Subject: Motorised specimen stage for our electron microscope

We are a small firm that builds scanning electron microscopes to order, about 30 a year. We need a five-axis motorised specimen stage, built on the chamber door so that it swings out for loading.

The specimen needs at least 90 x 45 mm of travel in its own plane, 35 mm of height, tilt from -10 to +80 degrees and endless rotation. The spot under the beam must stay in the image while it tilts. It carries 0.5 kg at any tilt, crosses any axis within a minute, returns to a spot within 10 µm and stays put when the power fails. Our carriers slide into a 23 mm, 60 degree dovetail and hold the surface 14 mm above its top.

The chamber pumps to 10⁻³ Pa, and the beam is sensitive to magnetic fields. We measure the specimen current at a coaxial socket inside the chamber, and want one spare terminal for accessories. Height and rotation should be readable at the door.

The mouth is 318 x 258 mm with 24 mm corners, and its O-ring lies within 10 mm of the edge. The 12 mm hinge pins are 136 mm apart, 38 mm beside the mouth and 1 mm inside the sealing plane. The catch on the other side pulls 19 mm inside that plane. The chamber is 300 mm deep; from 150 mm in, it is 40 mm wider on every side. Outside, cables apart, there is room for 170 mm behind the sealing plane and 150 mm above the mouth. The hinges carry 60 kg. Our console holds five stepper drivers at 24 V and supplies 5 V for sensors and displays.

We can pay 16,000 euros a stage. A precision machine shop will make it. Its mills have three axes, its gear hobber feeds only straight across the blank, and one fitter does the assembly.

## Design

## What the load cases are

Gravity sets the drives. Height lifts everything that moves, tilt swings the cradle out sideways, and at +90 degrees the cross slide hangs on its screw. The atmosphere presses the door shut with up to 338 x 278 x 0.1 = 9.4 kN, out to the O-ring. Positioning to 10 µm makes play and stiffness matter more than strength.

## Layout: four choices

| Choice | Taken | Alternative | Why it loses |
|---|---|---|---|
| Order of axes | height, tilt, X, Y, rotation | height above tilt | 10 mm of refocusing puts the surface 10 mm off the tilt axis; 80 degrees then shifts it 10 x sin 80 = 9.8 mm |
| Motors | upright on top, in air | in the chamber | stray field and heat by the beam, and vacuum motors strain the price |
| | | behind the gear case | 130 + 67 = 197 mm, over the 170 mm allowed |
| Tilt axis | 64 mm toward the hinges | middle of the door | with the stage level, the arm's tip then passes the mouth with 7 mm to spare, not 52 |
| Drives past the tilt joint | three concentric shafts | flexible shafts | their wind-up spoils small moves |

The tilt axis runs square to the door, and the holder's top lies 14 mm below it, so a carrier puts its surface on the axis. X and Y ride on the tilting cradle and move the specimen in that plane.

At the lowest height the cradle's 125 mm swing circle clears the mouth's sill by 3 mm. The far flank clears the side by 2 mm.

## Getting the drives to the specimen

Five 8 mm spindles pass down through the gear case's roof. Height is an M6 x 1 screw. The other four drives use 5 mm hexagon rods, along which the worm and pinions slide as the stage rises.

Tilt has a 120-tooth wheel and a single-start worm. With 0.13 N m of drag, the wheel's load is 6.63 / 0.048 = 138 N. It is bought with a throat, because our hobber can't cut one. The table's 60-tooth wheel carries (0.18 + 0.1) / 0.018 = 16 N with its drag, so it is hobbed straight across.

X, rotation and Y cross the tilt joint in shafts of 12, 9 and 6 mm, then go down the upright in spur trains. Tilting turns these trains too: uncorrected, 90 degrees would move X by 0.25 mm. The controller therefore steps these motors along with the tilt.

## What each axis needs and gets

The 14:1 gearheads hold 0.6 N m and the 5:1 ones 0.27 N m. I count on half, or a third above 600 rpm, less 28 N mm for the spindle seals. Masses, friction and drag are estimates still to be tested. Seals that have stood take 75 N mm to break out, which leaves tilt (300 - 75) / 30 - 0.13 = 7.4 N m.

| Axis | Need | Available |
|---|---|---|
| Height | 13.4 kg x 9.81 = 131 N | (200 - 28) / 0.54 = 319 N; rated 240 |
| Tilt | 7.8 kg at most 80 mm below the axis: 6.1 N m | (300 - 28) / 30 - 0.13 = 8.9 N m; rated 6.5 |
| X | friction only, as it stays level | (90 - 28 - 33) / 0.59 = 49 N; rated 40 |
| Y | 1.5 kg x 9.81 = 15 N at +90 degrees | (90 - 28 - 27) / 1.25 = 28 N |
| Rotation | 0.5 kg set 15 mm off centre: 0.07 N m | (90 - 28 - 12) / 136 - 0.1 = 0.27 N m; rated 0.18 |

The tilt bearings' middles are 30 mm apart. With 8.3 kg, payload included, acting 100 mm inside the sealing plane, the front one carries 81 x 151 / 30 = 410 N, which is modest for a 25 x 37 mm bearing. The height screw's 4 mm neck sees 450 / 12.6 = 36 MPa of pull at the drive's peak.

## Play and guidance

Height and X run on size 3 crossed-roller ways, Y on two 5 mm rods, and the table in a crossed-roller ring. The X and Y screws each have a second nut on a 15 N spring. Wave springs drag on both worm wheels. Some lash remains in the gear trains, so every move ends from the same side. One motor turn moves X by 0.1 mm. Counting steps from the switches saves encoders, which helps the price.

## The vacuum boundary

The gear case is under vacuum. Its 8 mm cover spans 144 mm, so it sees at most 0.75 x 0.1 x 144² / 8² = 24 MPa across the middle. Each spindle turns in two O-rings inside a renewable bronze gland. The cord is squeezed from 1.5 to 1.345 mm, about 10%.

## Materials and processes at 30 a year

No tooling pays at this volume, so pieces are cut from stock and standard units are bought.

| Pieces | Material | Process and what it asks |
|---|---|---|
| Door, gear case, cover, plates, shelves | mild steel | milled; pocket corners of 3.3 mm or more |
| Upright, arm, carriages, housing, lid | aluminium 6061 | milled on three axes |
| Spindles, outer and inner drive shafts, lead screws, table | stainless 303 | turned |
| Tilt worm | stainless 420 | turned, hardened, polished |
| Lead screw nuts, glands, thrust ring, middle drive shaft | phosphor bronze | turned or milled |
| Spur gears | stainless suns and pinions, brass idlers | turned, hobbed |
| Wiper, leaf spring | phosphor bronze | laser cut, bent |
| Shield, floor bracket | stainless 304 | laser cut, bent |
| Insulator, wiper post, terminal block | acetal | milled or turned |

The door's mild steel also helps to screen the beam. The cradle is split into upright and arm because a three-axis mill can't reach its inner corner. Two dowels and four M4 screws join them.

The main bought parts are the motors, couplings, ways, bearings, the crossed helical gear pairs at the tilt joint, tilt wheel, wave springs, seals, switches, counters and feedthrough.

## Wiring

Eight limit switches and one index switch use nine pins of a 12-pin feedthrough. The other three are the common, the cradle's earth and the spare terminal. The switches are normally closed, so a broken core stops the axis. The tilt switches' cable rolls in a U behind the height slide. An acetal insulator carries the holder, and a sprung wiper takes off the specimen current. A board above the motors splits the console's cable to five motors and two counters.

## Building and servicing it

1. Fit ports, hinges and latch to the door.
2. Build the height carriage with its tilt bearing on the bench, pass it through the door's window and screw on its ways.
3. Fit the open gear case, glands and spindles. The fitter guides the rods home by hand, fits the top housing, then closes the cover.
4. Lower the motor deck, whose half couplings plug in, then add board and lid.
5. Build the cradle on the bench, set it on two dowels and screw it fast.

For a worn seal, the lid, board and motor deck come off and the spindle comes out upward; for the height screw the housing comes off too, once the carriage rests on its lower stop. The case's cover is opened to guide a rod home again.

## Check against the brief

| Target | Verdict |
|---|---|
| 90 x 45 mm travel | met: 100 x 50 between switches |
| 35 mm height | met: 39 |
| -10 to +80 degrees, endless rotation | met: -15 to +90, endless |
| Any axis within a minute | met at the rated speeds: tilt is slowest, 105 / 2 = 53 s |
| 0.5 kg at any tilt | to be tested; tilt has the least to spare in the table |
| Spot stays in the image; return within 10 µm | to be tested, after working out how rods and cradle sag as they tilt |
| Holds without power | to be tested; the steepest worm's lead is 3.8 degrees, against a friction angle of 6.8 at 0.12 |
| 10⁻³ Pa, stray field | to be tested; the 420 steel ways, rods and bearings are magnetic, and must give way to non-magnetic ones if they disturb the beam |
| Dovetail, specimen current, spare terminal, readouts, 24 V | met: 23 mm at 60 degrees, coaxial plug, wired pin, two counters, 24 V motors |
| Fits mouth and chamber | met, at 190 + 70 = 260 of 300 mm deep, cables apart, if the stage is brought level before the door opens; an interlock for that isn't in the model yet and must be added. The X carriage's wires reach at least 228 + 70 = 298 mm and must be tied further from the chamber's back |
| Hinge pins, catch, O-ring | met: 12 mm bushes 136 mm apart, 38 beside the mouth and 1 inside; hook 19 inside; land 11.5 wide |
| 170 mm behind, 150 mm above | met: 147 at the latch lever's furthest, 127 at the lid |
| 60 kg | met: 50 |
| 16,000 euros | not costed; needs shop hours and suppliers' prices before release |

Weak spots still open are the 2 and 3 mm gaps at the mouth, for which I need the chamber's tolerances from you, the lash that the controller has to manage, and sliding seals that wear, whose life is untested. The terminal block and tip clips swing outside the mouth's outline, so they depend on the wider chamber behind it.

design.py (build123d, millimetres) builds the pieces and their assembly, and ends with product, the parts list, where each made piece names the folder of its shop programs. Part 1 of 5:

FILE: design.py
"""Five-axis eucentric specimen stage on the chamber door of a scanning electron microscope."""

from functools import cache
from math import acos, asin, atan, atan2, cos, degrees, hypot, pi, radians, sin, sqrt, tan

from build123d import *


# Door pieces are dimensioned from the foot of the sealing face's middle, stage pieces from where the tilt axis meets that face.
XP, XM, YP, YM, ZP, ZM = (1, 0, 0), (-1, 0, 0), (0, 1, 0), (0, -1, 0), (0, 0, 1), (0, 0, -1)
AXIS_Y, AXIS_Z = 64, 183
Z_RANGE, TILT_RANGE, X_RANGE, Y_RANGE = (-39, 2), (-16, 91), (-32, 70), (-19, 33)  # between the hard stops, with 100 x 50 between the switches
TABLE_ANGLE = -6
STEEL, ALUMINIUM, STAINLESS, BRONZE, BRASS, ACETAL = "mild steel S235", "aluminium 6061-T6", "stainless steel 303", "phosphor bronze", "brass C360", "acetal (POM)"
ALLOY_STEEL, HARD_STAINLESS, SPRING_WIRE = "alloy steel 42CrMo4", "stainless steel 420", "stainless steel 304"

# Metric screws: coarse pitch, clearance hole, cap head, hexagon key
PITCH = {2: 0.4, 2.5: 0.45, 3: 0.5, 4: 0.7, 5: 0.8, 6: 1}
CLEAR = {2: 2.4, 2.5: 2.9, 3: 3.4, 4: 4.5, 5: 5.5, 6: 6.6}
HEAD = {2: 3.8, 2.5: 4.5, 3: 5.5, 4: 7, 5: 8.5, 6: 10}
KEY = {2: 1.5, 2.5: 2, 3: 2.5, 4: 3, 5: 4, 6: 5}
RUN, TIGHT, SEAT, UNDER = 0.04, 0.03, 0.01, 0.02  # running clearance, press fit, a bearing's light seat, hole for a dowel or a large bearing
FLOAT, LEAD_IN = 0.05, 0.3  # end float; chamfer at the mouth of a seat
PIN_SLOT = 1  # the second of two locating pins or guide rods lies in a slot that is so much longer than wide
CORNER = 3.3  # inside corners of milled pockets
LEAD = 1  # of the three lead screws

# Wave springs: bore, outside, sheet, working height
LATCH_WAVE, TILT_WAVE, TABLE_WAVE = (10.2, 16, 0.2, 0.8), (33.2, 39.6, 0.5, 1.9), (29, 34.6, 0.4, 1.7)  # 30, 70 and 60 N
NUT_WAVE, DRAG_T = (10, 12.6, 0.2, 0.8), 1  # 15 N; the PTFE washers that the large ones press

# Door
DOOR_W, DOOR_H, DOOR_T, DOOR_EDGE = 352, 290, 58, 3
RECESS_W, RECESS_H, RECESS_T, RECESS_R = 318, 258, 35, 24
LAND_W, LAND_T = 11.5, 1
DOOR_MID = DOOR_H / 2
FLOOR_Z = DOOR_MID - RECESS_H / 2
CORNER_HOLES = [(-LAND_T, y, DOOR_MID + z) for y in (-166, 166) for z in (-135, 135)]
WINDOW = ((-6, 117), (102, 238))
PORT_Y, PORT_PITCH, PORT_D, PORT_PCD, CAP_D, CAP_FOOT = -126, 91, 56, 76, 86, 3.8
PORTS = [(-DOOR_T, PORT_Y, DOOR_MID + k * PORT_PITCH) for k in (1, 0, -1)]
CAP_T, BLANK_T, FEED_CAP_T, FEED_FLOOR = 17, 8, 40, 6
CAP_HOLES = [(PORT_PCD / 2 * cos(radians(a)), PORT_PCD / 2 * sin(radians(a))) for a in (45, 135, 225, 315)]
CAP_SCREWS = [(x, y + a, z + b) for x, y, z in PORTS for a, b in CAP_HOLES]
CORD, GROOVE_W, GROOVE_T, PORT_RING = 2.5, 3.4, 1.9, 61  # static seals
FEED_AT, FEED_D = (8, -6), 20
FEED_RING, FEED_GROOVE = (22, 1.5), (2.1, 1.15)

# Gear case on the door's back
CASE_X, CASE_Y, CASE_Z, CASE_WALL, CASE_ROOF, CASE_FOOT = (-130, -DOOR_T), (-28, 156), (10, DOOR_H), 20, 30, 40
CASE_ROOM = ((CASE_Y[0] + CASE_WALL, CASE_Y[1] - CASE_WALL), (CASE_Z[0] + CASE_WALL, CASE_Z[1] - CASE_ROOF))
CASE_ROOM_R, CASE_SEAL, CASE_SIDES = 12, 4, (CASE_Y[0] + 7.5, CASE_Y[1] - 7.5)
CASE_SCREWS = [(-DOOR_T, y, z) for y in CASE_SIDES for z in (42, 117, 191, 252)]  # well clear of the blind holes on the vacuum side
CASE_DOWELS, BIG_DOWEL = [(-DOOR_T, y, z) for y, z in zip(CASE_SIDES, (65, 215))], (6, 20)
CASE_SLOT = (CASE_DOWELS[1], tuple(Vector(CASE_DOWELS[1]) - Vector(CASE_DOWELS[0])), BIG_DOWEL[0] + RUN, BIG_DOWEL[1] / 2 + 1)  # its mouth, the way it runs, width and depth
COVER_T, COVER_TOP, COVER_SUNK = 8, 274, 4.3
COVER_X = (CASE_X[0], CASE_X[0] + COVER_T)
COVER_SCREWS = [(COVER_X[1], y, z) for y in CASE_SIDES for z in (22, 100, 175, 266)]

# Bronze glands in the case's roof, with z = 0 on the roof
GLAND_D, GLAND_Z, GLAND_FLANGE, GLAND_PRESS, GLAND_WELL, SEAL_LEAD = 14, (-CASE_ROOF, -10), (17, 2), 6, 19, 0.7
GLAND_SEAT = GLAND_Z[1] - GLAND_FLANGE[1]
GLAND_RING, GLAND_RING_AT, GLAND_ROOT = (11.5, 1.5), -26, 11.6
SEAL, SEAL_AT, SEAL_GROOVE, SEAL_W = (8, 1.5), (-16.5, -21), 10.65, 2  # the spindle turns in these rings and squeezes them 10 %

# Hinge lugs and latch
LUG_T, LUG_PIN, LUG_R, LUG_FOOT = 16, (1, 21), 12, 4
LUG_PLAN = [(-44, 0), (0, 0), (LUG_PIN[0] + LUG_R, 13, 12), (LUG_PIN[0] + LUG_R, 33, 11.9), (-7, 33, 11.9), (-44, 11)]
LUG_HOLES = (-36, -21)
LUGS = [(0, DOOR_W / 2, DOOR_MID + z) for z in (68, -68)]
LUG_SCREWS = [(x, y, z) for _, y, z in LUGS for x in LUG_HOLES]
LATCH = (-30, -DOOR_W / 2 - 23, DOOR_MID)  # the latch's pivot, and the origin of its pieces
LATCH_BACK, LATCH_PLATE, LATCH_H, CHEEK_H, LATCH_GAP, LATCH_PIN, LATCH_R = 23, 8, 58, 32, 10.8, 10, 4
LATCH_PLAN = [(-21, LATCH_BACK), (-21, 14), (-8, -11, 3), (21, -12, 3), (21, LATCH_BACK)]
LATCH_HOLES = [(x, LATCH_BACK, z) for x in (-15, 15) for z in (-22.5, 22.5)]
HOOK_T, LATCH_OPEN = LATCH_GAP - LATCH_WAVE[3], -30
HOOK_PLAN = [(-16.2, 7.95), (-8, -12, 5), (63, -14, 4), (63, -4, 2), (52, 8), (50.5, 8), (49, -4), (49, -8.5, CORNER), (36, -5, 8), (19, 14.95), (14, 14.95), (6, 11, 10), (-4, 11, 10)]
BALL_D, BALL_DROP, LEVER_D, LEVER_L, LEVER_ANGLE, GRIP = 19, 31, 7, 72, 196, (10, 16, 45)
LEVER_SEAT, HOOK_PIN = 13, (4, 20)

# Tilt and rotation worms, and the crossed helical gears: module, teeth
TILT_M, TILT_TEETH, TILT_WORM, TILT_FACE, TILT_WORM_L, TILT_RIM = 0.8, 120, 12, 8, 16, 98.4
TABLE_M, TABLE_TEETH, TABLE_WORM, TABLE_FACE, TABLE_WORM_L = 0.6, 60, 10.2, 5, 12.5
TABLE_HELIX = degrees(asin(TABLE_M / TABLE_WORM))
TILT_CENTRES = (TILT_M * TILT_TEETH + TILT_WORM) / 2
TABLE_CENTRES = (TABLE_M * TABLE_TEETH / cos(radians(TABLE_HELIX)) + TABLE_WORM) / 2
SET_M, SET_PINION, SET_WHEEL, SET_FACE, SET_HUB = 0.8, 13, 26, 6, (24, 6.4)
SET_SLIT, SET_CLAMP = 0.8, (3.5, 8.5, 6.6)  # of the clamp hubs on the two tubes, and the seat of their screw
SET_GRUB, SET_FLAT = (SET_FACE + SET_HUB[1]) / 2, 5  # the Y wheel's set screw from the teeth's middle, and the length of its flat
CROSS_M, CROSS_TEETH, SLIDER_TEETH, CROSS_FACE, CROSS_HELIX = 0.5, 15, 25, 5, 45
SET_CENTRES = SET_M * (SET_PINION + SET_WHEEL) / 2 / cos(radians(CROSS_HELIX))
CROSS_CENTRES = CROSS_M * (CROSS_TEETH + SLIDER_TEETH) / 2 / cos(radians(CROSS_HELIX))
BACKLASH, WHEEL_BACKLASH, WORM_BACKLASH = 0.06, 0.04, 0.02
HEX, HEX_PLAY, HEX_L, HEX_RELIEF, HEX_LEAD, ROD_END = 5, 0.06, 15, 6, 0.7, 4
ROD_SEAT, SPRING_PIN = ROD_END - RUN - UNDER, (1.5, 8)

# The five upright drive shafts, from the tilt axis
DRIVE = {"x": (-83, SET_CENTRES), "rotation": (-97, -SET_CENTRES), "y": (-112, SET_CENTRES), "tilt": (-69, -TILT_CENTRES), "z": (-99, -TILT_CENTRES)}
SHAFTS = {name: (x, AXIS_Y + y) for name, (x, y) in DRIVE.items()}
CROSSING, SLIDING = ("x", "rotation", "y"), ("x", "rotation", "y", "tilt")  # drives that cross the tilt joint, and those that slide with Z
LIFTING = ("tilt", "z")  # these have 14:1 gearheads, the others 5:1
CLAMPED = ("x", "rotation")  # these cross in tubes, too thin for a set screw
SPINDLE_D, SPINDLE_L, SPINDLE_COLLAR, Z_COLLAR = 8, 32, 12, 18
THRUST_RING, THRUST_FLANGE, THRUST_RECESS = (15.5, GLAND_WELL - 0.1), (24, 1.5), 25  # bore and spigot of the ring over the Z screw's collar; its flange, and the housing's recess for it
COUPLING_D, COUPLING_HUB, COUPLING_GAP, TENON = 15, 5.5, 5, (4, 2)  # Oldham couplings
THRUST, Z_SCREW_D, Z_SCREW_END, Z_NECK, DROP_ROD_L, DROP_NECK, SPIGOT_L = (8, 16, 5), 6, -126, (4, 3), 59, 40, 9  # the neck's diameter; its tapers rise 1 in 3

# Top housing
HOUSING_X, HOUSING_Y, HOUSING_Z, HOUSING_WALL, HOUSING_R = (-132, -47), (-28, 108), (292, 361), 4, 10
HOUSING_PAD, HOUSING_FLOOR = (-126, -62), 295
LID_SECTION = [(-47, 361), (-47, 371), (-63, 401), (-88, 401), (-132, 373), (-132, 361)]
LID_STEP, LID_R, LID_SEAT = 370, 12, 368
LID_ROOMS = [((-114.5, -54.5), 379), ((-100, -58), 386), ((-94, -62), 393)]  # steps under the ridge, over the board's plugs
LID_SCREWS = [(x, y, HOUSING_Z[1]) for x in (-128, -51) for y in (-24, 104)]
ROOF_ANGLE = degrees(atan2(LID_SECTION[3][1] - LID_SECTION[4][1], LID_SECTION[3][0] - LID_SECTION[4][0]))
ROOF_UP = (-sin(radians(ROOF_ANGLE)), 0, cos(radians(ROOF_ANGLE)))
COUNTERS = [(LID_SECTION[4][0] + 25 * ROOF_UP[2], y, LID_SECTION[4][1] - 25 * ROOF_UP[0]) for y in (44, 81)]
COUNTER_BODY, COUNTER_BEZEL, COUNTER_PITCH = (24, 14, 12), (35, 18, 2), 30
COUNTER_SCREWS = [(x, y + k * COUNTER_PITCH / 2, z) for x, y, z in COUNTERS for k in (-1, 1)]
DECK_Z, DECK_POSTS = (305, 309), [(-118, -14), (-68, -14), (-120, 58), (-68, 58)]
MOTOR_S, GEARED_PCD, GEARED_PILOT, GEARED_BODY, GEARHEAD_L, GEARED_SHAFT, SHAFT_FLAT = 28, 22, 16, 31, {5: 29, 14: 36}, (6, 12), 0.5  # NEMA 11; the gearhead's length by its ratio
GEARED_HOLES = [(GEARED_PCD / 2 * cos(radians(a)), GEARED_PCD / 2 * sin(radians(a))) for a in (45, 135, 225, 315)]
GEARED_SCREWS = [(x + a, y + b, DECK_Z[0]) for x, y in SHAFTS.values() for a, b in GEARED_HOLES]
SHAFT_END = DECK_Z[1] - DOOR_H - GEARED_SHAFT[1]
STUB_Z = (SHAFT_END - COUPLING_GAP - COUPLING_HUB, SHAFT_END - COUPLING_GAP)  # where a spindle carries its coupling
BOARD_AT, BOARD_SIZE, BOARD_R, BOARD_T, BOARD_POST = (-78, 65), (37, 66), 2, 1.6, 65
BOARD_HOLES = [(14.5, -29), (14.5, 29), (-14.5, -1)]
MOTOR_SOCKETS = {"x": (-9, 24), "y": (-9, 12), "rotation": (-9, -13), "z": (-9, -25), "tilt": (3, -26)}
COUNTER_SOCKETS, CONSOLE_SOCKET = [(-1, -7), (-1, 8)], (9, 0)
BOARD_POSTS = [(BOARD_AT[0] + x, BOARD_AT[1] + y) for x, y in BOARD_HOLES]
CABLE_HOLE, CABLE_D, GROMMET_D = (-58, HOUSING_Y[1], 342), 7, 10
RELIEF_SCREW = (-116, 122, DOOR_H)  # of the clip that grips the console's cable

# Crossed-roller ways, size 3, and the Z slide
RAIL, RAIL_GAP, RAIL_PITCH, ROLLER, ROLLER_PITCH, RAIL_SEAT = 8, 2, 25, 3, 5, 4.9  # a pair is 18 x 8, with M4 holes 3.5 from each back
RAIL_HOLE, RAIL_RELIEF, RAIL_LEDGE, INNER_RAIL = RAIL / 2 - 3.5, 0.5, 5, RAIL + RAIL_GAP
Z_RAIL_Y, Z_RAIL_L, Z_RAIL_MID, Z_SLIDER_MID = 74, 200, 152.5, 157.5
X_RAIL_Y, X_RAIL_L, X_SLIDER_L, X_RAIL_MID, X_SLIDER_MID = 55, 175, 100, 144.5, 114
GIB_X, GIB_Y, GIB_Z = (-RECESS_T, -24), (-30, AXIS_Y - Z_RAIL_Y - RAIL / 2), (62, 247)
Z_PLATE_X, Z_PLATE_Y, Z_PLATE_Z, Z_RIB = (RAIL - RECESS_T, -14), 69, (-123, 73.5), (5, 4)
Z_STOP, Z_STOP_D, Z_STOP_L, Z_SLOT_T = (0, -104), 6, 24, 6
TILT_STOP_R, TILT_STOP_ANGLE, TILT_STOP_L, TILT_SLOT_W, TILT_SLOT_T = 48, -45, 20, 8, 6.5
SHIELD_T, SHIELD_R, SHIELD_FRONT, SHIELD_Y, SHIELD_TAB = 0.91, 1, 0.5, 64, (54, 12)
SHIELD_SCREWS = [(Z_PLATE_X[0], y, Z_PLATE_Z[1] - 7) for y in (-40, 0, 40)]
BRACKET_T, BRACKET_R, BRACKET_Y, BRACKET_LEG, BRACKET_Z = 0.91, 1, (-26, -6), 15, FLOOR_Z + 0.6
BRACKET_PLAN = [(-30, BRACKET_Y[0]), (-1, 6, 1), (-1, 14, 1), (-30, BRACKET_Y[1])]
BRACKET_SCREWS = [(-RECESS_T, y, 28.5) for y in (-21, -11)]

# The cable to the lower Z switch and the tilt switches
LEAD_D, LEAD_CLIP = 2.4, (2.5, 0.8, 6.4, 7, 3.4)  # a P-clip's bore, sheet, width, reach from screw to cable, and screw hole
CHANNEL_Y, CHANNEL_W, CHANNEL_T, CLIP_POCKET = (-48, 44), 7, 4.5, ((8, 18), 15)  # takes it behind the floor bracket and under the moving rail
CHANNEL_Z, LOOP_Y, LEAD_RUN = FLOOR_Z + 1 + CHANNEL_W / 2, (12, 35), (50, 42)  # the legs of its service loop, and its run up and across the Z plate's back
DOOR_CLIPS = [((-RECESS_T - CHANNEL_T, sum(CLIP_POCKET[0]) / 2, CHANNEL_Z), ZP), ((-RECESS_T, AXIS_Y + LOOP_Y[0], 42), YP)]  # where the cable lies, and the way to the screw
PLATE_CLIPS = [((Z_PLATE_X[0], LOOP_Y[1], -104), YM), *[((Z_PLATE_X[0], LEAD_RUN[0], z), YM) for z in (-70, 0)], *[((Z_PLATE_X[0], y, LEAD_RUN[1]), ZP) for y in (32, -30)]]
LEAD_HOLES, LEAD_HOLE_D = {"tilt high": (LEAD_RUN[0], -46), "tilt low": (-50, LEAD_RUN[1])}, 5  # through the Z plate, beside the switches' lugs

# Tilt bearing and the gear frame behind the Z plate
BIG_BEARING, SMALL_BEARING, WORM_BEARING = (25, 37, 7, 40, 1.5), (6, 13, 5, 15, 1), (8, 16, 5, 18, 1.1)  # bore, outside, width, flange, its thickness
HUB_SHOULDER, HUB_BUSH = 28.5, (12, 14, 8)
WORM_COLLAR, TILT_SPRING = 10, (1.4, 11, 4, 18.2)  # wire, outside, coils, free length: 50 N
BLOCK_X, BLOCK_Y, BLOCK_Z, BLOCK_SPIGOT, BLOCK_NOSE = (-53.5, Z_PLATE_X[0]), 36, 24, 46, -19.5
BLOCK_SCREWS = [(Z_PLATE_X[0], y, z) for y in (-30, 30) for z in (-12, 12)]
SHELF_T, SHELF_HOLES = 7, [(x, y) for x in (-34, -47) for y in (-21, 21)]
SHELF_DOWELS = [(-46, y) for y in (-31, 31)]
SHELF_SLOTS = [((*SHELF_DOWELS[1], z), YP, 4 + RUN, SHELF_T) for z in (0, SHELF_T)]  # one slot from both its mouths; the round hole is the one by the worm
NUT_BRACKET, WORM_SLOT = ((-119, -49), (-TILT_CENTRES - 14.5, -TILT_CENTRES + 14.5)), WORM_BEARING[3] + 1
NUT_BRACKET_HOLES = [(x, y - TILT_CENTRES) for x in (-114, -84, -54) for y in (-10, 10)]
SHELF_PLAN = [(Z_PLATE_X[0], -36), (-43, NUT_BRACKET[1][0], 6), (-121, NUT_BRACKET[1][0], 6), (-121, 51, 6), (-50, 51, 6), (Z_PLATE_X[0], 36)]
SHELF_WINDOW = (TILT_FACE + 4, 88)
HUB_FLANGE, HUB_FLANGE_X, HUB_PILOT, HUB_SEAT, HUB_THREAD, HUB_END, HUB_PCD = 44, (-16, -7), 20, 24, 22, -73.5, 33
HUB_HOLES = [(HUB_PCD / 2 * cos(radians(a)), HUB_PCD / 2 * sin(radians(a))) for a in (45, 135, 225, 315)]
HUB_DOWEL, KEY_SIZE, KEY_X, RING_NUT, RING_NUT_X = (HUB_PCD / 2, 0), (4, 10, 2.5, 1.8), -61.5, (32, 5), -68
RING_PCD = (RING_NUT[0] + HUB_THREAD) / 2
RING_LOCKS = [(0, a, 0) for a in (-RING_PCD / 2, RING_PCD / 2)]
Z_NUT_D, Z_NUT_FLANGE, Z_NUT_PITCH = 12, (24, 5), 18
SLEEVE_D, SLEEVE_SEAT, SLEEVE_FLOAT = 8, 10, 0.15  # the pinion sleeves have this float at each end
TUBES = {"x": (12, -87.5), "rotation": (9, -102.5), "y": (6, -116)}  # diameter and rear end of the concentric shafts
TUBE_RELIEF, RELIEF_FROM = 0.2, {"x": -2, "rotation": -45}  # a pressed sun gear must not close the bore on the next shaft
WAIST, WAISTS, WAIST_TAPER = 0.5, {"rotation": (-82.5, -8), "y": (-97.5, 10)}, 1  # the two inner shafts bear on short lands only

# Spur trains in the upright, module 1
SPUR_M, SUN_TEETH, IDLER_TEETH, X_IDLER_TEETH, SPUR_FACE, SPUR_BOSS = 1, 20, 70, 85, 4, 0.5
LAYER = {"x": 2.2, "rotation": 6.8, "y": 11.4}
IDLER_REACH, ROD_SPREAD, STUD_D, STUD_HEAD = SPUR_M * (SUN_TEETH + IDLER_TEETH) / 2, 24, 7, (10, 1)
STUD_RECESS = (STUD_HEAD[0] + 0.5, STUD_HEAD[1] + 2 * FLOAT)
IDLER = (-6, -sqrt(IDLER_REACH**2 - 6**2))
ROD_Z = IDLER[1] - sqrt(IDLER_REACH**2 - ROD_SPREAD**2)
RODS = {"rotation": (IDLER[0] - ROD_SPREAD, ROD_Z), "y": (IDLER[0] + ROD_SPREAD, ROD_Z)}
X_IDLER = (0, -SPUR_M * (SUN_TEETH + X_IDLER_TEETH) / 2)
X_SCREW = (0, 2 * X_IDLER[1])
X_SCREW_D, X_SCREW_END, X_SCREW_GROOVE, ROD_FRONT = 8, 231, (100, 102.5), 174
X_TAIL, X_TAIL_GROOVE, X_KEY_SIZE, X_KEY_X, THIN_NUT = (-2, 2.5), 1.3, (2, 8, 1.2, 1), 9, (5, 8, 2.5)  # the M5 end and the key that hold the X pinion

# Cradle: the upright and the arm are two pieces
BACK_X, FACE_X, SPLIT_X, TIP_X = 1, 32, 57, 232
SWING_R, SWING_Y = AXIS_Z + Z_RANGE[0] - FLOOR_Z - 3, RECESS_W / 2 - AXIS_Y - 2  # at the hard stops the keel is 3 and the far flank 2 inside the chamber's mouth
UPRIGHT_Y, UPRIGHT_TOP, GUSSET_Z, BORE_D, BORE_X, POCKET_X, OPENING_X, OPENING_W = 77, 62, -49, 42, 20, 16, 24, 16
FLANK, FLANK_RUN = SWING_Y / cos(radians(TILT_RANGE[0])), tan(radians(-TILT_RANGE[0]))  # the far flank stands plumb at the lower tilt stop
KEEL = [(-56, -sqrt(SWING_R**2 - 56**2)), (-56, -135), (FLANK - 135 * FLANK_RUN, -135)]
SHOULDER_FLAT = [(-58, 53), (-20, UPRIGHT_TOP), (-20, 70), (-58, 70)], 12  # its outline, and its depth from the back
UPRIGHT_OUTLINE = [(-UPRIGHT_Y, 28), (-UPRIGHT_Y, -90), *KEEL, (UPRIGHT_Y, (UPRIGHT_Y - FLANK) / FLANK_RUN), (UPRIGHT_Y, 40, 20), (60, UPRIGHT_TOP, 20), (-29, UPRIGHT_TOP), (-56, 56)]
BEVEL_AT, BEVEL_R = (-33, -57), 121
RAIL_Z, DECK_TOP, ARM_FLOOR, ARM_SIDE, ARM_WALL, ARM_TOP = -100, -92, -113, -64, 72.5, -78
RAIL_BACK = X_RAIL_Y + RAIL / 2
RAIL_PAD, TROUGH_LEDGE = X_RAIL_Y - RAIL / 2 - 1, RAIL_Z - RAIL_RELIEF
TROUGH = [(-RAIL_BACK, DECK_TOP), (-RAIL_BACK, TROUGH_LEDGE, CORNER), (-36, TROUGH_LEDGE), (-36, ARM_FLOOR, CORNER), (24, ARM_FLOOR, CORNER), (48, TROUGH_LEDGE), (RAIL_BACK, TROUGH_LEDGE, CORNER),
          (RAIL_BACK, DECK_TOP), (ARM_WALL, DECK_TOP + ARM_WALL - RAIL_BACK, CORNER)]
GUSSET_Y, GUSSET_R, COUNTERSINK, SHOULDER_HOLE, SHOULDER_WAY = -69, 4, 0.7, (6, -66.5, 42), (0, 0.8, -0.6)
UPRIGHT_DOWELS, UPRIGHT_DOWEL_SUNK = [(y, 12) for y in (-44, 44)], 14
UPRIGHT_SLOT = ((BACK_X, *UPRIGHT_DOWELS[1]), YP, BIG_DOWEL[0] + RUN, UPRIGHT_DOWEL_SUNK)
UPRIGHT_SCREWS = [(FACE_X, y, 25 - k * RAIL_PITCH) for k in range(5) for y in (-57, 57)]
SIDE_VENTS = [(BACK_X + 4, -UPRIGHT_Y, z) for _, y, z in UPRIGHT_SCREWS if y < 0]
LONG_SCREWS, SHORT_SCREWS, UPRIGHT_SUNK = UPRIGHT_SCREWS[:-2], UPRIGHT_SCREWS[-2:], (7, 12)
BRIDGE_OUTLINE = [(-26, -26, 20), (26, -26, 20), (26, 38, 10), (-26, 38, 10)]
BRIDGE_SCREWS = [(FACE_X, y, 33) for y in (-11.5, 11.5)]
KEEPER, KEEPERS = (12, 18, 3), [(BORE_X, -2, -10), (BORE_X, 11, -2)]
OPENINGS = {"rotation": (-24, -79), "y": (12, -72)}
VENTS = [(-18, -27), (-18, -33), (0, -24.5), (0, -31), (13, -24), (13, -31), (-24, -67), (12, -61), (-56, 50)]
SPOT, SPOT_D = (-20, -98), 14
ARM_SCREWS, ARM_DOWELS, ARM_GRIP = [(-47, -108), (47, -108), (-12, -118.5), (12, -118.5)], [(-40, -113), (40, -113)], 32
ARM_SLOT = ((SPLIT_X, *ARM_DOWELS[1]), YP, 4 + RUN, 9)  # in the upright
TILT_PLATE_OUTLINE = [(-66, 30), (-66, -85, 10), (-30, -116, 10), (0, -120, 10), (30, -116, 10), (66, -85, 10), (66, 30), (45, 55), (-45, 55)]
STOP_X, STOP_Y, STOP_H, STOP_SCREW = (-13, 13), (-16, 22), 8.5, (7, 3, UPRIGHT_TOP)
X_STOP_Y, X_LUG = 18, ((102, 106), (-29, -17), (-111.5, -97))
CLIP_SCREWS = [((82, ARM_SIDE, -97), YM), ((TIP_X, -42, -109), XP), ((TIP_X, 46, -110), XP)]
CLIP_D, CLIP_T, CLIP_W, CLIP_REACH, CLIP_GAP = 4, 1.2, 10, 10, 0.2
CLIP_LEGS, LEAD_CLIP_LEGS = 2 * CLIP_T + CLIP_GAP, 2 * LEAD_CLIP[1] + CLIP_GAP
TERMINAL_X, TERMINAL_SEAT, TERMINAL_LEG, TERMINAL_PIN, SOLDER_PIN = (196, 204), 70, 5, (77, -68), (2, 10)
TERMINAL_KEY = (TERMINAL_X[0] - 0.1, TERMINAL_X[1] + 0.1)  # its seat in the arm
TERMINAL_SCREW, TERMINAL_CLAMP = (sum(TERMINAL_X) / 2, TERMINAL_SEAT, -90), (sum(TERMINAL_X) / 2, 88, -72)
TERMINAL_OUTLINE = [(TERMINAL_SEAT, -94), (TERMINAL_SEAT, -81), (74, -77), (74, -62), (80, -62), (80, TERMINAL_CLAMP[2], 2.1), (93, TERMINAL_CLAMP[2]), (93, -81),
                    (TERMINAL_SEAT + TERMINAL_LEG, -81, 2.1), (TERMINAL_SEAT + TERMINAL_LEG, -94)]  # its horn stands outside the X carriage's path
TIP_HOLE, WALL_HOLE = (TIP_X, 67.5, -89), (210, UPRIGHT_Y, -83.5)

# X carriage
CAR_X, CAR_NEAR, CAR_TOP, CAR_KEEL, CAR_TROUGH = (64, 176), -55.5, -87, (X_RAIL_Y - INNER_RAIL - RAIL / 2, -97), ((-40, 29), -93)
POST_Y, POST_TOP, FAR_Y, FAR_TOP, LEDGE = (-54.5, -49), -62, (67, 71.5), -60, (58, -77)
REAR_POST_X, FRONT_POST_X, RIB_X, RIB_TOP, FRONT_WALL_X = (69, 106), (141, 167), (113, 137), -76.5, 170.5
REAR_POST_SCREWS, REAR_POST_SEAT = [(x, sum(POST_Y) / 2, CAR_TOP) for x in (72.5, 94)], 5.3  # their counterbores to DIN 974
FRONT_POST_SCREWS = [(x, POST_Y[1], -84) for x in (145, 158)]
CROSS_Z, GUIDE_X, GUIDE_D, GUIDE_L, CAR_HOLE = ROD_Z + CROSS_CENTRES, (81, 161), 5, 125, (CAR_X[1], 35, -93.5)
GUIDE_SLOT = ((GUIDE_X[1], FAR_Y[1], CROSS_Z), XP, GUIDE_D + RUN, FAR_Y[1] - FAR_Y[0])  # the rear rod leads the Y carriage, and the front one floats along X
POST_BEARING, WALL_BEARING, WALL_BUSH = (4, 8, 3), (4, 8, 3, 9.2, 0.6), (4, 8, 6, 10, 1.5)
WALL_SEAT, WALL_BOSS, WALL_BOSS_TOP, WALL_BOSS_R, WALL_WELL = (61, 69.4), 11, -62.5, 1.7, 10  # between the flanges of the Y screw's bearing pair
Y_THIN_NUT, Y_TAIL, Y_TAIL_GROOVE, POST_FLOAT, GUIDE_SUNK = (3, 5.5, 1.5), (70, 72.5), 1.3, 0.3, 4
X_NUT_X, X_NUT_Y, X_NUT_Z, X_NUT_TAIL, X_NUT_THREAD = (CAR_X[1], 190), 10, (-112, -88), 146, 16
SPRUNG_NUT, SPRUNG_NUT_L, SPRUNG_SPIGOT = 12.8, {"x": 7, "y": 4.5}, 0.5  # second nuts that take up the play in X and Y
X_NUT_SCREWS = [(CAR_X[1], y, -92) for y in (-4, 4)]
EYE_T, EYE_R, EYE_Y, EYE_LEGS, EYE_X, EYE_SCREW = 0.61, 1, (FAR_Y[0] + 0.2, 75), (10, 9, 8), 160, (166, 69.5, FAR_TOP)
EYE_LOOP, LOOP_WIRE, LOOP_R, LOOP_LEG = (EYE_X + EYE_LEGS[0] + 2 * EYE_R + EYE_T + EYE_LEGS[2] / 2, sum(EYE_Y) / 2, FAR_TOP + EYE_LEGS[1] + 2 * EYE_R + EYE_T), 0.8, 2, 4.5
LOOP_HOLES = [(EYE_LOOP[0] + x, *EYE_LOOP[1:]) for x in (-LOOP_R, LOOP_R)]

# Y carriage and rotary table
SLED_X, SLED_Y, SLED_Z, SLED_RELIEF = (72, 170), (-29, 34), (-76, -58), ((109, 137), -72)
TABLE = (123, 4)
WORM_X, WORM_Y, Y_SCREW_X, Y_SCREW_D, Y_SHANK = TABLE[0] - TABLE_CENTRES, -1, 150, 6, 4.76
Y_NUT, Y_NUT_FLANGE, Y_NUT_SEAT, Y_GEAR_END, GEAR_HUB, GEAR_PINS = (9, 4.8), 1, (-22.5, -19), 43, 8, {"rotation": -40, "y": 39}
TUNNEL_W, TUNNEL_TOP, TUNNEL_END, GEAR_RELIEF = 14, -62, -7.5, 2.2  # the near tunnel's mouth is square
TABLE_WORM_BEARING, WORM_SEATS, WORM_PLUG, TABLE_SPRING = (8, 12, 2.5), (-3.5, 12), (7, 5), (1.1, 11.8, 5, 26.5)  # the spring presses with 25 N
STRIKER_Y, STRIKER_Z, STRIKER_T = (-20, -6), (-79, -58.5), 12
STRIKER_SCREWS = [(SLED_X[1], -10, z) for z in (-61.5, -73.5)]
FLANGE_D, FLANGE_T, FLANGE_PCD, FLANGE_FOOT, FLANGE_FLAT = 84, 7, 76, 2.3, SLED_Y[0] - TABLE[1]
FLANGE_TOP = SLED_Z[1] + FLANGE_T
ROLLER_RING, RING_CIRCLE, RING_SUNK, FLANGE_GAP, RING_LIP = (25, 41, 8), 32.7, 2.5, 0.3, 34  # the table's crossed-roller bearing, 8 +0/-0.1 wide, and the gap under the flange
FLANGE_HOLES = [(FLANGE_PCD / 2 * cos(radians(a)), FLANGE_PCD / 2 * sin(radians(a))) for a in (45, 135, 225, 315)]
TABLE_D, TABLE_Z, TABLE_PILOT, TABLE_PCD, TABLE_NOTCH = 58, (FLANGE_TOP + 0.5, -39), 10, 18, (14, 21, 10, 262)
TABLE_HOLES = [(TABLE_PCD / 2 * cos(radians(a)), TABLE_PCD / 2 * sin(radians(a))) for a in (90, 210, 330)]
BASE, BASE_HOLES, BASE_CLAMPS, CLAMP_Z, INSULATOR = (48, 40, 8.5), (-18, 18), (-6, 5), 5, (22, 17, 11)
INSULATOR_FOOT, PRESSURE_STRIP = (3, 2), (15, 6, 1.52)  # how far the foot stands out, and its height
HOLDER, HOLDER_FLOOR, HOLDER_HOLES, DOVETAIL, DOVETAIL_LAND = (53, 38, 14), 8, (-6.5, 6.5), 23, 1  # 60 degree dovetail for specimen carriers
JAW_R, JAW_HOLE, CARRIER_LOCK, LEAF_STOP = 3, (-4, -15.5), (0, HOLDER[1] / 2, 10.5), (1, 90, 3.5)
LEAF, LEAF_HOLES, LEAF_R, TONGUE_W, TONGUE_ROOTS, TONGUE = (51, 21, 0.38), (-23, 23), 1, 11, (-3, 18), (9, 18, 4, -30)
WIPER_R, WIPER_ANGLE, WIPER_POST, WIPER_W, WIPER_T, WIPER_LEGS = 38, 72, (7, 21.1), 6, 0.3, (17, 15, 7.8)
WIPER_THREADS = ((3, 8), (2, 5.5))  # in the post's foot and top

# Long-overtravel microswitches: case, hole pitch, plunger's offset, free height over the holes, and how far a striker presses it at the hard stop (it trips at 0.5 +- 0.2)
SWITCH, SWITCH_PITCH, SWITCH_FOOT, SWITCH_LUG, PLUNGER_X, PLUNGER_FREE, PRESSED, PLUNGER_TRAVEL = (19.8, 10.2, 6.4), 9.5, 2.9, 2.5, -2.5, 9.3, 1.5, 1.9
SWITCH_SEAT = (25, 1.5)
INDEX_ANGLE, INDEX_R, INDEX_CAM, INDEX_SHANK = 160, TABLE_D / 2 + 0.2, (5, 1.4, 1.1), (3, 4)  # a cone on the table's rim trips a switch once a turn
INDEX_Z, INDEX_WAY = FLANGE_TOP + SWITCH[2] / 2, (cos(radians(INDEX_ANGLE)), sin(radians(INDEX_ANGLE)))


def tilted(x, y, z, tilt):
    """Where a point of the cradle comes to at that tilt."""
    return (x, y * cos(radians(tilt)) + z * sin(radians(tilt)), z * cos(radians(tilt)) - y * sin(radians(tilt)))


SWITCHES = {  # plunger's tip on the mounting face, the way it points, the face's normal, the way the case's middle lies
    "z high": ((-RECESS_T, AXIS_Y - Z_RAIL_Y + INNER_RAIL, Z_SLIDER_MID + Z_RAIL_L / 2 + Z_RANGE[1] - PRESSED), ZM, XP, YM),
    "z low": ((-RECESS_T - SWITCH_SEAT[1], AXIS_Y + Z_STOP[0], AXIS_Z + Z_STOP[1] + Z_RANGE[0] - Z_STOP_D / 2 + PRESSED), ZP, XP, YM),
    "tilt high": (tilted(Z_PLATE_X[1] - SWITCH_SEAT[1], STOP_Y[1] - PRESSED, UPRIGHT_TOP + 2, TILT_RANGE[1]), tilted(*YM, TILT_RANGE[1]), XP, tilted(*ZM, TILT_RANGE[1])),
    "tilt low": (tilted(Z_PLATE_X[1] - SWITCH_SEAT[1], STOP_Y[0] + PRESSED, UPRIGHT_TOP + 4, TILT_RANGE[0]), tilted(*YP, TILT_RANGE[0]), XP, tilted(*ZM, TILT_RANGE[0])),
    "x low": ((X_LUG[0][0] + X_RANGE[0] + PRESSED, -20.5, ARM_FLOOR), XP, ZP, YM),
    "x high": ((X_LUG[0][1] + X_RANGE[1] - PRESSED, -20.5, ARM_FLOOR), XM, ZP, YM),
    "y low": ((CAR_X[1], STRIKER_Y[0] + Y_RANGE[0] + PRESSED, -77.5), YP, XP, ZM),
    "y high": ((CAR_X[1], STRIKER_Y[1] + Y_RANGE[1] - PRESSED, -77.5), YM, XP, ZM),
    "rotation index": ((TABLE[0] + INDEX_R * INDEX_WAY[0], TABLE[1] + INDEX_R * INDEX_WAY[1], FLANGE_TOP), (-INDEX_WAY[0], -INDEX_WAY[1], 0), ZP, (-INDEX_WAY[1], INDEX_WAY[0], 0))}
PLUG_AT, CONSOLE_PLUG_AT = (176, -53, 0), (-215, 135, 11)

STAGE = Location((0, AXIS_Y, AXIS_Z))
CUT = Mode.SUBTRACT
RISING = (Align.CENTER, Align.CENTER, Align.MIN)


def at(point, way=ZP, toward=None):
    """A place whose z axis points along way, and its x axis along toward."""
    return Location(Plane(origin=point, x_dir=toward, z_dir=way))


def on(point, way=ZP, toward=None):
    return STAGE * at(point, way, toward)


def moved(point, way, far):
    return tuple(Vector(point) + Vector(way) * far)


def heading(angle):
    return (cos(radians(angle)), sin(radians(angle)), 0)


def both(half):
    return (-half, half)


def row(length, middle=0.0):
    """The screw holes of a rail."""
    return [middle - length / 2 + RAIL_PITCH * (k + 0.5) for k in range(round(length / RAIL_PITCH))]


def tilt_stop(tilt=0):
    """Where the tilt's stop pin stands."""
    return moved((0, 0, 0), heading(TILT_STOP_ANGLE - tilt), TILT_STOP_R)[:2]


def clip_screws(clips):
    return [moved(point, toward, LEAD_CLIP[3]) for point, toward in clips]


def switch_middle(name):
    tip, push, _, side = SWITCHES[name]
    return moved(moved(tip, push, -PLUNGER_FREE), side, -PLUNGER_X)


def switch_holes(*names):
    return [moved(switch_middle(name), SWITCHES[name][3], k * SWITCH_PITCH / 2) for name in names for k in (-1, 1)]


def switch_place(name):
    _, push, normal, side = SWITCHES[name]
    place = at(moved(switch_middle(name), normal, SWITCH[2] / 2), tuple(Vector(side).cross(Vector(push))), side)
    return place if name.startswith("z") else STAGE * place


Z_RAIL_SCREWS = [(-RECESS_T, AXIS_Y + y, z) for y in both(Z_RAIL_Y + RAIL_HOLE) for z in row(Z_RAIL_L, Z_RAIL_MID)]
Z_PLATE_SCREWS = [(Z_PLATE_X[1], y, z - AXIS_Z) for y in both(Z_RAIL_Y - INNER_RAIL - RAIL_HOLE) for z in row(Z_RAIL_L, Z_SLIDER_MID)]
GIB_SCREWS = [(GIB_X[1], sum(GIB_Y) / 2, z) for z in row(Z_RAIL_L - RAIL_PITCH, Z_RAIL_MID)]
GIB_GRUBS = [(-RECESS_T + RAIL / 2, GIB_Y[0], z) for z in row(Z_RAIL_L - 2 * RAIL_PITCH, Z_RAIL_MID)]
X_RAIL_SCREWS = [(x, y, RAIL_Z) for y in both(X_RAIL_Y + RAIL_HOLE) for x in row(X_RAIL_L, X_RAIL_MID)]
ARM_GRUBS = [(x, ARM_SIDE, RAIL_Z + RAIL / 2) for x in row(X_RAIL_L, X_RAIL_MID)]
CAR_SCREWS = [(x, y, DECK_TOP) for y in both(X_RAIL_Y - INNER_RAIL - RAIL_HOLE) for x in row(X_SLIDER_L, X_SLIDER_MID)]


# Features

def outline(points, plane=Plane.XY):
    """A closed sketch through the points; a third number is that corner's radius."""
    with BuildSketch(plane) as sketch:
        with BuildLine():
            Polyline(*[p[:2] for p in points], close=True)
        make_face()
        for x, y, radius in (p for p in points if len(p) == 3):
            fillet(sketch.vertices().sort_by_distance((x, y, 0))[0], radius)
    return sketch.sketch


def oblong(across, up, radius, grown=0.0):
    (a, b), (c, d) = (across[0] - grown, across[1] + grown), (up[0] - grown, up[1] + grown)
    return [(a, c, radius + grown), (b, c, radius + grown), (b, d, radius + grown), (a, d, radius + grown)]


def prism_x(points, span, mode=Mode.ADD):
    extrude(outline(points, Plane.YZ.offset(span[0])), amount=span[1] - span[0], dir=XP, mode=mode)


def prism_y(points, span, mode=Mode.ADD):
    extrude(outline(points, Plane.XZ.offset(-span[0])), amount=span[1] - span[0], dir=YP, mode=mode)


def prism_z(points, span, mode=Mode.ADD):
    extrude(outline(points, Plane.XY.offset(span[0])), amount=span[1] - span[0], dir=ZP, mode=mode)


def block(xs, ys, zs, mode=Mode.ADD):
    with Locations((sum(xs) / 2, sum(ys) / 2, sum(zs) / 2)):
        Box(xs[1] - xs[0], ys[1] - ys[0], zs[1] - zs[0], mode=mode)


def holes(points, way, *steps, mode=CUT):
    """Stepped holes that start at the points and run along way; a step is a diameter and its depth."""
    with Locations(*[at(p, way) for p in points]):
        for d, depth in steps:
            Cylinder(d / 2, depth, align=RISING, mode=mode)


def tapped(points, way, d, depth):
    """Blind threads, with the tap drill's hole below them."""
    holes(points, way, (d, depth), (d - PITCH[d], depth + 2.5 * PITCH[d]))


def lead_in(points, way, d, size=LEAD_IN):
    with Locations(*[at(p, way) for p in points]):
        Cone(d / 2 + size, d / 2, size, align=RISING, mode=CUT)


def reamed(points, way, d, depth, both_ends=False):
    """Reamed or bored holes with a chamfered mouth."""
    holes(points, way, (d, depth))
    lead_in(points, way, d)
    if both_ends:
        lead_in([moved(p, way, depth) for p in points], -Vector(way), d)


def slotted(way, point, along, width, depth):
    """A short slot with a chamfered mouth: it holds a pin across the line to its mate, and frees it along that line."""
    for grown, amount, taper in ((0, depth, 0), (LEAD_IN, LEAD_IN, 45)):
        with BuildSketch(Plane(origin=point, x_dir=along, z_dir=way)) as slot:
            SlotCenterToCenter(PIN_SLOT, width + 2 * grown)
        extrude(slot.sketch, amount=amount, taper=taper, mode=CUT)


def counterbored(points, way, d, depth, sunk, wide=None):
    holes(points, way, (CLEAR[d], depth), (wide or HEAD[d] + 0.5, sunk))


def turned(profile, mode=Mode.ADD):
    """Revolves diameters and heights about z."""
    revolve(outline([(p[0] / 2, *p[1:]) for p in profile], Plane.XZ), Axis.Z, mode=mode)


def stepped(start, steps, lead=0.3):
    """The profile of a shaft from start through its steps (diameter, end, and the length of a taper that leads up to it), with a lead-in at both ends."""
    points = [(0, start)]
    for d, end, *taper in steps:
        before, shoulder = points.pop()
        points += [(before, shoulder - sum(taper)), (d, shoulder), (d, end)]
    (first, _), (last, end) = points[1], points[-1]
    return [points[0], (first - 2 * lead, start), (first, start + lead), *points[2:-1], (last, end - lead), (last - 2 * lead, end), (0, end)]


def centre_hole(z, way, depth=2):
    """For the tailstock, in the end of a long shaft."""
    with Locations(at((0, 0, z), way)):
        Cone(depth * tan(radians(30)), 0, depth, align=RISING, mode=CUT)


def bore(d, span):
    holes([(0, 0, span[0])], ZP, (d, span[1] - span[0]))


def hexagon(flats, span, mode=Mode.ADD):
    prism_z([moved((0, 0, 0), heading(a), flats / sqrt(3))[:2] for a in range(0, 360, 60)], span, mode)


def keyway(d, z, size):
    """For a parallel key, on a shaft's +x side."""
    width, length, sunk, _ = size
    with BuildSketch(Plane(origin=(d / 2 - sunk, 0, z), x_dir=ZP, z_dir=XP)) as slot:
        SlotOverall(length, width)
    extrude(slot.sketch, amount=width, dir=XP, mode=CUT)


def tube(inside, outside, length):
    with BuildPart() as piece:
        turned([(inside, 0), (outside, 0), (outside, length), (inside, length)])
    return piece.part


def coil_spring(size, fitted):
    wire, outside, *_ = size
    return tube(outside - 2 * wire, outside, fitted)


def pitch_radius(module, teeth, helix=0):
    return module * teeth / 2 / cos(radians(helix))


def tip_diameter(module, teeth, helix=0):
    return 2 * (pitch_radius(module, teeth, helix) + module)


def involute(module, teeth, helix=0, backlash=BACKLASH):
    """The cross section of a 20 degree gear, with a tooth on +x."""
    pitch, angle = pitch_radius(module, teeth, helix), atan(tan(radians(20)) / cos(radians(helix)))
    base, tip, root = pitch * cos(angle), pitch + module, pitch - 1.25 * module
    foot = max(base, root)

    def flank(radius, side, turn):
        roll = acos(min(base / radius, 1))
        half = pi / 2 / teeth - backlash / 2 / pitch + tan(angle) - angle - tan(roll) + roll
        return (radius * cos(turn + side * half), radius * sin(turn + side * half))

    edges, step = [], 2 * pi / teeth
    for turn in (k * step for k in range(teeth)):
        for side in (-1, 1):
            edges.append(Edge.make_three_point_arc(*[flank(r, side, turn) for r in (foot, (foot + tip) / 2, tip)]))
            if foot > root:
                edges.append(Edge.make_line(flank(root, side, turn), flank(foot, side, turn)))
        edges.append(Edge.make_line(flank(tip, -1, turn), flank(tip, 1, turn)))
        edges.append(Edge.make_line(flank(root, 1, turn), flank(root, -1, turn + step)))
    return Face(Wire(edges))

def helical(module, teeth, face, helix, backlash=BACKLASH):
    """Right-hand teeth, centred on z = 0."""
    twist = degrees(face * tan(radians(helix)) / pitch_radius(module, teeth, helix))
    add(Location((0, 0, -face / 2), (0, 0, -twist / 2)) * Solid.extrude_linear_with_rotation(involute(module, teeth, helix, backlash), (0, 0, 0), (0, 0, face), twist))


@cache
def worm_turn(module, d):
    """One turn of a right-hand worm's groove, which starts on +x at z = 0."""
    lead, root, tip = pi * module, d / 2 - 1.25 * module, d / 2 + module + 0.1
    half = {r: lead / 4 + WORM_BACKLASH / 2 + (r - d / 2) * tan(radians(20)) for r in (root, tip)}
    with BuildPart() as groove:
        with BuildLine() as path:
            Helix(lead, lead, d / 2)
        sweep(outline([(root, -half[root]), (tip, -half[tip]), (tip, half[tip]), (root, half[root])], Plane.XZ), path.line, is_frenet=True)
    return groove.part


def worm_thread(module, d, span):
    lead = pi * module
    for k in range(int(span[0] // lead) - 1, int(span[1] // lead) + 2):
        add(Location((0, 0, k * lead)) * worm_turn(module, d), mode=CUT)


def strip(thickness, radius, legs, plane):
    """The section of bent sheet that starts along +x on the plane's origin: straight lengths, and between them angles (positive upward)."""
    with BuildSketch(plane) as section:
        with BuildLine():
            ends = []
            for height in (0, thickness):
                last = Line((0, height), (legs[0], height))
                for angle, length in zip(legs[1::2], legs[2::2]):
                    last = JernArc(last @ 1, last % 1, radius + (thickness - height if angle > 0 else height), angle)
                    last = PolarLine(last @ 1, length, direction=last % 1)
                ends.append(last @ 1)
            Line((0, 0), (0, thickness))
            Line(*ends)
        make_face()
    return section.sketch


def side_plane(x, y, z):
    return Plane(origin=(x, y, z), x_dir=XP, z_dir=YM)


# Door, ports, hinges and latch

def case_groove(x, way):
    """For an O-ring round the gear case's room."""
    with BuildSketch(Plane.YZ.offset(x)) as groove:
        add(outline(oblong(*CASE_ROOM, CASE_ROOM_R, CASE_SEAL + GROOVE_W / 2)))
        add(outline(oblong(*CASE_ROOM, CASE_ROOM_R, CASE_SEAL - GROOVE_W / 2)), mode=CUT)
    extrude(groove.sketch, amount=GROOVE_T, dir=way, mode=CUT)


def make_door():
    recess = (both(RECESS_W / 2), (FLOOR_Z, FLOOR_Z + RECESS_H), RECESS_R)
    stop_z, ledge = AXIS_Z + Z_STOP[1], AXIS_Y + Z_RAIL_Y + RAIL / 2
    with BuildPart() as door:
        block((-DOOR_T, -LAND_T), both(DOOR_W / 2), (0, DOOR_H))
        fillet(door.edges(), DOOR_EDGE)
        prism_x(oblong(*recess, LAND_W), (-LAND_T, 0))  # seals on the chamber's O-ring
        prism_x(oblong(*recess), (RAIL_LEDGE - RECESS_T, 0), CUT)
        near, *_, top = oblong(*recess)
        prism_x([near, (ledge, near[1], 10), (ledge, top[1], 10), top], (-RECESS_T, 0), CUT)  # the far rail bears on this ledge
        for y in both(Z_RAIL_Y - INNER_RAIL):  # under the moving rails
            prism_x(oblong((AXIS_Y + y - 6, AXIS_Y + y + 6), (FLOOR_Z + 1, Z_SLIDER_MID + Z_RAIL_L / 2 + 4), CORNER), (-RECESS_T - RAIL_RELIEF, -RECESS_T), CUT)
        prism_x(oblong(*WINDOW, 10), (-DOOR_T, 0), CUT)
        holes(PORTS, XP, (PORT_D, DOOR_T - RECESS_T))
        case_groove(-DOOR_T, XP)
        with BuildSketch(Plane.YZ.offset(-DOOR_T)):  # O-ring grooves
            with Locations(*[p[1:] for p in PORTS]):
                Circle((PORT_RING + CORD + GROOVE_W) / 2)
                Circle((PORT_RING + CORD - GROOVE_W) / 2, mode=CUT)
        extrude(amount=GROOVE_T, dir=XP, mode=CUT)
        prism_x(oblong((AXIS_Y - 4, AXIS_Y + 4), (stop_z + Z_RANGE[0] - Z_STOP_D / 2, stop_z + Z_RANGE[1] + Z_STOP_D / 2), CORNER), (-RECESS_T - Z_SLOT_T, -RECESS_T), CUT)  # Z stops
        for across, high in ((CHANNEL_Y, CHANNEL_W), CLIP_POCKET):  # cable channel
            prism_x(oblong(across, (FLOOR_Z + 1, FLOOR_Z + 1 + high), CORNER), (-RECESS_T - CHANNEL_T, -RECESS_T), CUT)
        tapped(clip_screws(DOOR_CLIPS), XM, 3, 5.5)
        holes([switch_middle("z low")], XP, SWITCH_SEAT)
        tapped(CORNER_HOLES, XM, 4, 8)
        tapped(Z_RAIL_SCREWS, XM, 3, 7)
        tapped([(-RECESS_T, y, z) for _, y, z in GIB_SCREWS], XM, 2.5, 5.5)
        tapped(switch_holes("z high", "z low"), XM, 2, 4.6)
        tapped(BRACKET_SCREWS, XM, 4, 6.5)
        tapped(CAP_SCREWS, XP, 4, 8)
        tapped(CASE_SCREWS, XP, 6, 12)
        reamed(CASE_DOWELS, XP, BIG_DOWEL[0], BIG_DOWEL[1] / 2 + 1)
        tapped(LUG_SCREWS, YM, 6, 10)
        tapped([tuple(Vector(LATCH) + Vector(p)) for p in LATCH_HOLES], YP, 5, 9)
    return door.part


def make_gear_case():
    """An open frame: the rods and the Z screw are guided home by hand before its cover goes on."""
    with BuildPart() as case:
        prism_x(oblong(CASE_Y, CASE_Z, DOOR_EDGE), CASE_X)
        prism_x(oblong(*CASE_ROOM, CASE_ROOM_R), CASE_X, CUT)
        block(COVER_X, CASE_Y, (CASE_Z[0], COVER_TOP + 0.5), CUT)
        counterbored([(CASE_X[0], y, z) for _, y, z in CASE_SCREWS], XP, 6, CASE_X[1] - CASE_X[0], CASE_X[1] - CASE_X[0] - CASE_FOOT)
        reamed(CASE_DOWELS[:1], XM, BIG_DOWEL[0], BIG_DOWEL[1] / 2 + 1)
        slotted(XM, *CASE_SLOT)
        tapped(COVER_SCREWS, XP, 4, 9.5)
        holes([(x, y, DOOR_H) for x, y in SHAFTS.values()], ZM, (GLAND_WELL, -GLAND_SEAT), (GLAND_D, CASE_ROOF))
        lead_in([(x, y, DOOR_H + GLAND_SEAT) for x, y in SHAFTS.values()], ZM, GLAND_D, SEAL_LEAD)  # for the glands' O-rings
        lead_in([(*SHAFTS["z"], DOOR_H)], ZM, GLAND_WELL)  # for the thrust ring
        tapped([*[(x, y, DOOR_H) for x, y in DECK_POSTS], RELIEF_SCREW], ZM, 4, 6.5)
    return case.part


def make_case_cover():
    with BuildPart() as cover:
        prism_x(oblong(CASE_Y, (CASE_Z[0], COVER_TOP), DOOR_EDGE), COVER_X)
        case_groove(COVER_X[1], XM)
        mouths = [(COVER_X[0], y, z) for _, y, z in COVER_SCREWS]
        counterbored(mouths, XP, 4, COVER_T, COVER_SUNK)
        lead_in(mouths, XP, HEAD[4] + 0.5)
    return cover.part


def make_gland():
    """A spindle's bearing and seal housing, which can be renewed by itself."""
    with BuildPart() as gland:
        turned(stepped(GLAND_Z[0], [(GLAND_D - RUN, GLAND_RING_AT - SEAL_W / 2), (GLAND_ROOT, GLAND_RING_AT + SEAL_W / 2), (GLAND_D - RUN, GLAND_SEAT - GLAND_PRESS),
                                    (GLAND_D + UNDER, GLAND_SEAT, 1), (GLAND_FLANGE[0], GLAND_Z[1])]))
        bore(SPINDLE_D, GLAND_Z)
        lead_in([(0, 0, GLAND_Z[1])], ZM, SPINDLE_D)
        for z in SEAL_AT:
            bore(SEAL_GROOVE, (z - SEAL_W / 2, z + SEAL_W / 2))
    return gland.part


def port_flange(height):
    turned(stepped(0, [(CAP_D, height)], 0.8))
    counterbored([(x, y, height) for x, y in CAP_HOLES], ZM, 4, height, height - CAP_FOOT)


def make_port_cap():
    with BuildPart() as cap:
        port_flange(CAP_T)
        bore(PORT_D, (0, CAP_T - BLANK_T))
    return cap.part


def make_port_blank():
    with BuildPart() as blank:
        port_flange(BLANK_T)
    return blank.part


def make_feedthrough_cap():
    with BuildPart() as cap:
        port_flange(FEED_CAP_T)
        bore(PORT_D, (FEED_FLOOR, FEED_CAP_T))
        holes([(*FEED_AT, 0)], ZP, (FEED_D, FEED_FLOOR))  # M20 x 1
    return cap.part


def make_hinge_lug():
    with BuildPart() as lug:
        prism_z(LUG_PLAN, both(LUG_T / 2))
        reamed([(*LUG_PIN, -LUG_T / 2)], ZP, 16, LUG_T, both_ends=True)
        counterbored([(x, 30, 0) for x in LUG_HOLES], YM, 6, 30, 30 - LUG_FOOT)
    return lug.part


def make_latch_bracket():
    face = LATCH_BACK - LATCH_PLATE
    with BuildPart() as bracket:
        prism_z(LATCH_PLAN, both(LATCH_H / 2))
        prism_y(oblong((LATCH_PLAN[0][0], LATCH_PLAN[-1][0]), both(LATCH_H / 2), LATCH_R), (-LATCH_H, LATCH_BACK), Mode.INTERSECT)
        for span in ((-LATCH_H, -CHEEK_H / 2), both(LATCH_GAP / 2), (CHEEK_H / 2, LATCH_H)):
            block(both(LATCH_H), (-LATCH_H, face), span, CUT)
        reamed([(0, 0, -CHEEK_H / 2)], ZP, LATCH_PIN, CHEEK_H, both_ends=True)
        counterbored([(x, face, z) for x, _, z in LATCH_HOLES], YP, 5, LATCH_PLATE, 5)
        holes([(0, face, 0)], YP, (4.5, LATCH_PLATE))  # to drive out the hook's pin
    return bracket.part


def make_latch_hook():
    """Its ramp of 9 degrees draws the door in by 2 mm; the square face behind it lies past centre, so the door's pull holds the hook shut."""
    with BuildPart() as hook:
        prism_z(HOOK_PLAN, both(HOOK_T / 2))
        reamed([(0, 0, -HOOK_T / 2)], ZP, LATCH_PIN, HOOK_T, both_ends=True)
        holes([(0, -LATCH_BACK, 0)], YP, (HOOK_PIN[0] - UNDER, 2 * LATCH_BACK))  # cross pin
    return hook.part


def make_latch_shaft():
    ball, pin = BALL_D / 2, (LATCH_PIN - RUN) / 2
    neck, flat = -BALL_DROP + sqrt(ball**2 - pin**2), -BALL_DROP - sqrt(ball**2 - 3**2)
    with BuildPart() as shaft:
        with BuildSketch(Plane.XZ):
            with BuildLine():
                Polyline((pin, neck), (pin, CHEEK_H / 2 - 0.5), (pin - 0.5, CHEEK_H / 2), (0, CHEEK_H / 2), (0, flat), (3, flat))
                ThreePointArc((3, flat), (ball, -BALL_DROP), (pin, neck))
            make_face()
        revolve(axis=Axis.Z)
        centre_hole(CHEEK_H / 2, ZM)
        holes([(0, -LATCH_PIN, -LATCH_WAVE[3] / 2)], YP, (HOOK_PIN[0], 2 * LATCH_PIN))
        way = heading(LEVER_ANGLE)
        holes([moved((0, 0, -BALL_DROP), way, ball)], heading(LEVER_ANGLE + 180), (LEVER_D + 1, 1.5), (LEVER_D, LEVER_SEAT + 1))
    return shaft.part


def make_latch_lever():
    start, end = BALL_D / 2 - LEVER_SEAT, LEVER_L + LEVER_SEAT
    with BuildPart() as lever:
        turned(stepped(start, [(LEVER_D + TIGHT, end)], 0.5))
        centre_hole(start, ZP)
        centre_hole(end, ZM)
    return lever.part


def make_latch_grip():
    small, large, length = GRIP
    with BuildPart() as grip:
        turned([(0, 0), (small, 0), (large, length - 2), (large - 4, length), (0, length)])
        bore(LEVER_D, (0, LEVER_SEAT + 1))
    return grip.part


# Top housing and the drives in it

def housing_room(grown=0.0, radius=HOUSING_R):
    return oblong((HOUSING_X[0] + HOUSING_WALL, HOUSING_X[1] - HOUSING_WALL), (HOUSING_Y[0] + HOUSING_WALL, HOUSING_Y[1] - HOUSING_WALL), radius, grown)


def make_top_housing():
    with BuildPart() as housing:
        prism_z(oblong(HOUSING_X, HOUSING_Y, 1), HOUSING_Z)
        block(HOUSING_PAD, HOUSING_Y, (DOOR_H, HOUSING_Z[0]))
        prism_z(housing_room(), (HOUSING_FLOOR, HOUSING_Z[1]), CUT)
        holes([(x, y, HOUSING_FLOOR) for x, y in SHAFTS.values()], ZM, (20, HOUSING_FLOOR - DOOR_H))
        holes([(*SHAFTS["z"], DOOR_H)], ZP, (THRUST_RECESS, THRUST_FLANGE[1]))
        holes([(x, y, HOUSING_FLOOR) for x, y in DECK_POSTS], ZM, (CLEAR[4], HOUSING_FLOOR - DOOR_H))
        tapped(LID_SCREWS, ZM, 3, 6.5)
        holes([CABLE_HOLE], YM, (GROMMET_D, 9))
    return housing.part
